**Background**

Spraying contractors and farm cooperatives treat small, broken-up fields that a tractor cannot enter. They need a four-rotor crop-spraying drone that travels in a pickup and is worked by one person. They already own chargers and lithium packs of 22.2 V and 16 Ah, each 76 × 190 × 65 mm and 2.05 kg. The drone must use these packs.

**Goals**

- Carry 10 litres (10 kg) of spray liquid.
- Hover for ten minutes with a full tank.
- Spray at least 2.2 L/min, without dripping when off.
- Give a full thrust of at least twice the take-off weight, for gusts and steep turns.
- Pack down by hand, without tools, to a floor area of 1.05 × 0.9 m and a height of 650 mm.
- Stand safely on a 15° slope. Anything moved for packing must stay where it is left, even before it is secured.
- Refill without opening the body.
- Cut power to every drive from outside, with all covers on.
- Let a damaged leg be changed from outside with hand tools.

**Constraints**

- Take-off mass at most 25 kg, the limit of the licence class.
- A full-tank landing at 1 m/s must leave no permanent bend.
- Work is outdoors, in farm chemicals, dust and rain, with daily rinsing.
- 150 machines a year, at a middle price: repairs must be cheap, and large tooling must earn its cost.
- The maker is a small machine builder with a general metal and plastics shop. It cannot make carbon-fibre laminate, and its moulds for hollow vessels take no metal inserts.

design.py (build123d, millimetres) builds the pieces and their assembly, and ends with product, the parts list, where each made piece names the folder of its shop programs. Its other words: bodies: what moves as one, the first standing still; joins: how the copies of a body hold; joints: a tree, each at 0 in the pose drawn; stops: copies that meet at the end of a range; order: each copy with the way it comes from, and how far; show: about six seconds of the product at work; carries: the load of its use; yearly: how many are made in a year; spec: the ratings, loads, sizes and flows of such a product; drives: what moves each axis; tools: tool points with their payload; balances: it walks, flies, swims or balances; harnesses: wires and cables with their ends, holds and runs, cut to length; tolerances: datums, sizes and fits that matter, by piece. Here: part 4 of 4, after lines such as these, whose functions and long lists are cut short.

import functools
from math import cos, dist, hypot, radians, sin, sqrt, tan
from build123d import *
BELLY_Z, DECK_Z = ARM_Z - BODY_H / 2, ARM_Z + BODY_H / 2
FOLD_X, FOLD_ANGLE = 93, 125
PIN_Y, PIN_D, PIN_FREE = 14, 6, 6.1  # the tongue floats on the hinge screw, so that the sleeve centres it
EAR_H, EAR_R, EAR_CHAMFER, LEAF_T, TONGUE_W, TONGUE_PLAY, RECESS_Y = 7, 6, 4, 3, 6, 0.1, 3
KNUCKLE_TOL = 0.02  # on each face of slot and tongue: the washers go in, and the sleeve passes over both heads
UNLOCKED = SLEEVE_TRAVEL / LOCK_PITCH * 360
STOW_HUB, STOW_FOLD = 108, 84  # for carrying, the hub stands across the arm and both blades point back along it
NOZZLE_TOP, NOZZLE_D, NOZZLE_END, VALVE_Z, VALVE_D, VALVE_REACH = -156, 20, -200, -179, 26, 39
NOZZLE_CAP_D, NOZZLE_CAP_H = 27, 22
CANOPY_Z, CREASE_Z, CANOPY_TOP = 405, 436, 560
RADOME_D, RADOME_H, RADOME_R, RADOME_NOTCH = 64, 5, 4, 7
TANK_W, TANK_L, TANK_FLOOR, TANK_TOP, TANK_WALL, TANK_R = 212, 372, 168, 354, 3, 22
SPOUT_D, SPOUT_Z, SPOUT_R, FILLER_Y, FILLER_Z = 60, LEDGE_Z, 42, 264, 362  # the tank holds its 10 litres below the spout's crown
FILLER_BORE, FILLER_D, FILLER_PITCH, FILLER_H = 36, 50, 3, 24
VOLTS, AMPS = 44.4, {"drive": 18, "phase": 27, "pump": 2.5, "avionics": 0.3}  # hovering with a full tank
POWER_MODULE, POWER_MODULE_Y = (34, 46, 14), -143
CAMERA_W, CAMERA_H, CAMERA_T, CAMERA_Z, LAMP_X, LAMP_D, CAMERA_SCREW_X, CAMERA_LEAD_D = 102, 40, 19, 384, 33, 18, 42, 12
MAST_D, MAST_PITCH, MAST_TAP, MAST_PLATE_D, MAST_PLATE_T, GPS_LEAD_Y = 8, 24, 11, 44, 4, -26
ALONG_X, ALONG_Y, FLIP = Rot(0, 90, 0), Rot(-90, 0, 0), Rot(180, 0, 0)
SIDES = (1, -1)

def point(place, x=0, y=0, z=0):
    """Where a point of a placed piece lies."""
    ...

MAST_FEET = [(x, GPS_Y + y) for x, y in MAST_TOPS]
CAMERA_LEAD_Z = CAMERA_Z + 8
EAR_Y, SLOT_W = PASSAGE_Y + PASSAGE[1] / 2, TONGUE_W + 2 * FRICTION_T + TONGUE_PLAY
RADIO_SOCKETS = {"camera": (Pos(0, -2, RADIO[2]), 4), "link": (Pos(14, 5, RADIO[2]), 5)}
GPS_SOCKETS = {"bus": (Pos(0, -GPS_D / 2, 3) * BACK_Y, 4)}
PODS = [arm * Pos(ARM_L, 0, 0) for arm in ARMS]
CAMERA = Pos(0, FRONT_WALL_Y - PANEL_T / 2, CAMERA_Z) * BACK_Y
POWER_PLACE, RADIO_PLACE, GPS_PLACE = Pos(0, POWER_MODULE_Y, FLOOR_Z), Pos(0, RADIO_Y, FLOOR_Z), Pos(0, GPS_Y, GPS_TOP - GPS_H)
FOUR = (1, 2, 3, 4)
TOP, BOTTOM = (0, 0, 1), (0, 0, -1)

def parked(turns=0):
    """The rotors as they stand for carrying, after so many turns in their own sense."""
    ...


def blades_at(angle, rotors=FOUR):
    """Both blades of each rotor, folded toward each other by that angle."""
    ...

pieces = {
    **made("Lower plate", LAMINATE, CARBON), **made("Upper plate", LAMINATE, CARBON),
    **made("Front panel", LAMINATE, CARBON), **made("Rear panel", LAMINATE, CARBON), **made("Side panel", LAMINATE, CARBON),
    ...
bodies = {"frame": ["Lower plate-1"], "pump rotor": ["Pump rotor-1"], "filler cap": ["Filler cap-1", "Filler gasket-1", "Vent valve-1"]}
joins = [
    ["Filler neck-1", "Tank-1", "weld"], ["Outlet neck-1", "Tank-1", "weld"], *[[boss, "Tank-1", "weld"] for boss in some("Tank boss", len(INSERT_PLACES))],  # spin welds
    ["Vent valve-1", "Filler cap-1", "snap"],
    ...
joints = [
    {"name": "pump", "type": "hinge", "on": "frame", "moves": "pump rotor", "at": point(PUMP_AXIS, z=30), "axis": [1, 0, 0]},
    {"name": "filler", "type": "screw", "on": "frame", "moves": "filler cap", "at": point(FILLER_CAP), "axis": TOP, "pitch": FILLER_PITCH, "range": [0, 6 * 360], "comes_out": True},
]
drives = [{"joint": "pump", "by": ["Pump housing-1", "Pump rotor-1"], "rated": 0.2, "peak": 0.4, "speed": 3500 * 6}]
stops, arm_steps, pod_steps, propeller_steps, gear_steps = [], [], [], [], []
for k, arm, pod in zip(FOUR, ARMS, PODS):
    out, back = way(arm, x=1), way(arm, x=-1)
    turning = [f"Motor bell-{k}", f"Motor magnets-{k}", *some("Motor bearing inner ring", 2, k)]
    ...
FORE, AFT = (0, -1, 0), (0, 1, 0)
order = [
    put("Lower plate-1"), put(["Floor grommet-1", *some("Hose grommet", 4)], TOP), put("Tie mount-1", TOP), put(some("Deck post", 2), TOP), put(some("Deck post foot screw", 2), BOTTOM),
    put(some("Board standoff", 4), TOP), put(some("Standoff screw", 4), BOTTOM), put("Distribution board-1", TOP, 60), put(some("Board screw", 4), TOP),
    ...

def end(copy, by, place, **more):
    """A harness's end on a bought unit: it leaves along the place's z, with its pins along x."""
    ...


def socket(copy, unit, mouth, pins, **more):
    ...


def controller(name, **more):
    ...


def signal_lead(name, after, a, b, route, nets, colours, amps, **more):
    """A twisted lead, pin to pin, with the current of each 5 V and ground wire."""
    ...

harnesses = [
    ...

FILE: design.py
    signal_lead("Radio lead", "Radio-1", socket("Radio-1", RADIO_PLACE, *RADIO_SOCKETS["link"]), controller("radio", keyed="fits either way round"), [52, [13, -172, 389], "module", 107],
                ("+5V", "SBUS", "TX>RX", "RX>TX", "GND"), "red white yellow green black", 0.8,
                holds={"module": {"by": "tape", "on": "Power module-1", "at": point(POWER_PLACE, 10, 0, POWER_MODULE[2] + 1.5), "along": AFT}}),
    signal_lead("Camera lead", "@nose", end("Camera housing-1", "lead", CAMERA * Pos(0, CAMERA_LEAD_Z - CAMERA_Z) * FLIP), socket("Radio-1", RADIO_PLACE, *RADIO_SOCKETS["camera"]), [37],
                ("+5V", "VIDEO", "LAMPS", "GND"), "red yellow white black", 0.6),
    signal_lead("Satellite lead", "Radio-1", controller("gps"), socket("Satellite receiver-1", GPS_PLACE, *GPS_SOCKETS["bus"], after="Satellite receiver-1"),
                [100, [0, GPS_LEAD_Y, DECK_Z], "mast", 78, [0, GPS_LEAD_Y - 6, 525]], ("+5V", "CANH", "CANL", "GND"), "red yellow green black", 0.1,
                holds={"mast": {"tie": "Mast-1", "at": [0, MAST_FEET[0][1] - MAST_D / 2 - 1.4, 486], "along": TOP, "after": "Satellite receiver-1"}}),
]

tolerances = {name: {"features": [{"at": [s * width / 2, PIN_Y, -PIN_D], "place": KNUCKLE_TOL} for s in SIDES]}
              for name, width in (("Hinge fork", SLOT_W), ("Hinge tongue", TONGUE_W))}

product = {
    "name": "Agricultural spraying quadcopter, 10 L",
    "yearly": 150,
    "pieces": pieces, "bodies": bodies, "joins": joins, "joints": joints, "stops": stops, "drives": drives, "order": order, "harnesses": harnesses, "tolerances": tolerances,
    "balances": True,
    "tools": [{"on": "Tank-1", "at": [0, 0, (TANK_FLOOR + TANK_TOP) / 2], "payload_kg": 10}],
    "carries": [{"on": ["Tank-1"], "newtons": 100}],
    "show": [
        {"move": blades_at(0), "seconds": 0.4},
        {"move": {**parked(turns=4), "pump": 1800}, "seconds": 2.8, "steady": True},
        {"move": {**blades_at(STOW_FOLD), **{f"lock {k}": UNLOCKED for k in FOUR}}, "seconds": 0.8},
        {"move": {f"fold {k}": FOLD_ANGLE for k in FOUR}, "seconds": 1.1},
        {"move": {f"fold {k}": 0 for k in FOUR}, "seconds": 1},
        {"move": {**blades_at(0), **{f"lock {k}": 0 for k in FOUR}}, "seconds": 0.6}],
    "spec": {"size": [None, None, CANOPY_TOP + RADOME_H], "grams": 14500, "volts": VOLTS, "watts": 3300, "run_hours": 0.17,
             "loads": [{"on": f"Motor mount-{k}", "newtons": 150, "way": TOP, "at": point(pod)} for k, pod in zip(FOUR, PODS)],  # full thrust
             "flows": [{"of": "water", "in": [0, FILLER_Y, FILLER_Z + FILLER_H - 3], "out": point(pod, z=NOZZLE_END - NOZZLE_CAP_H + 6)} for pod in PODS]},
}
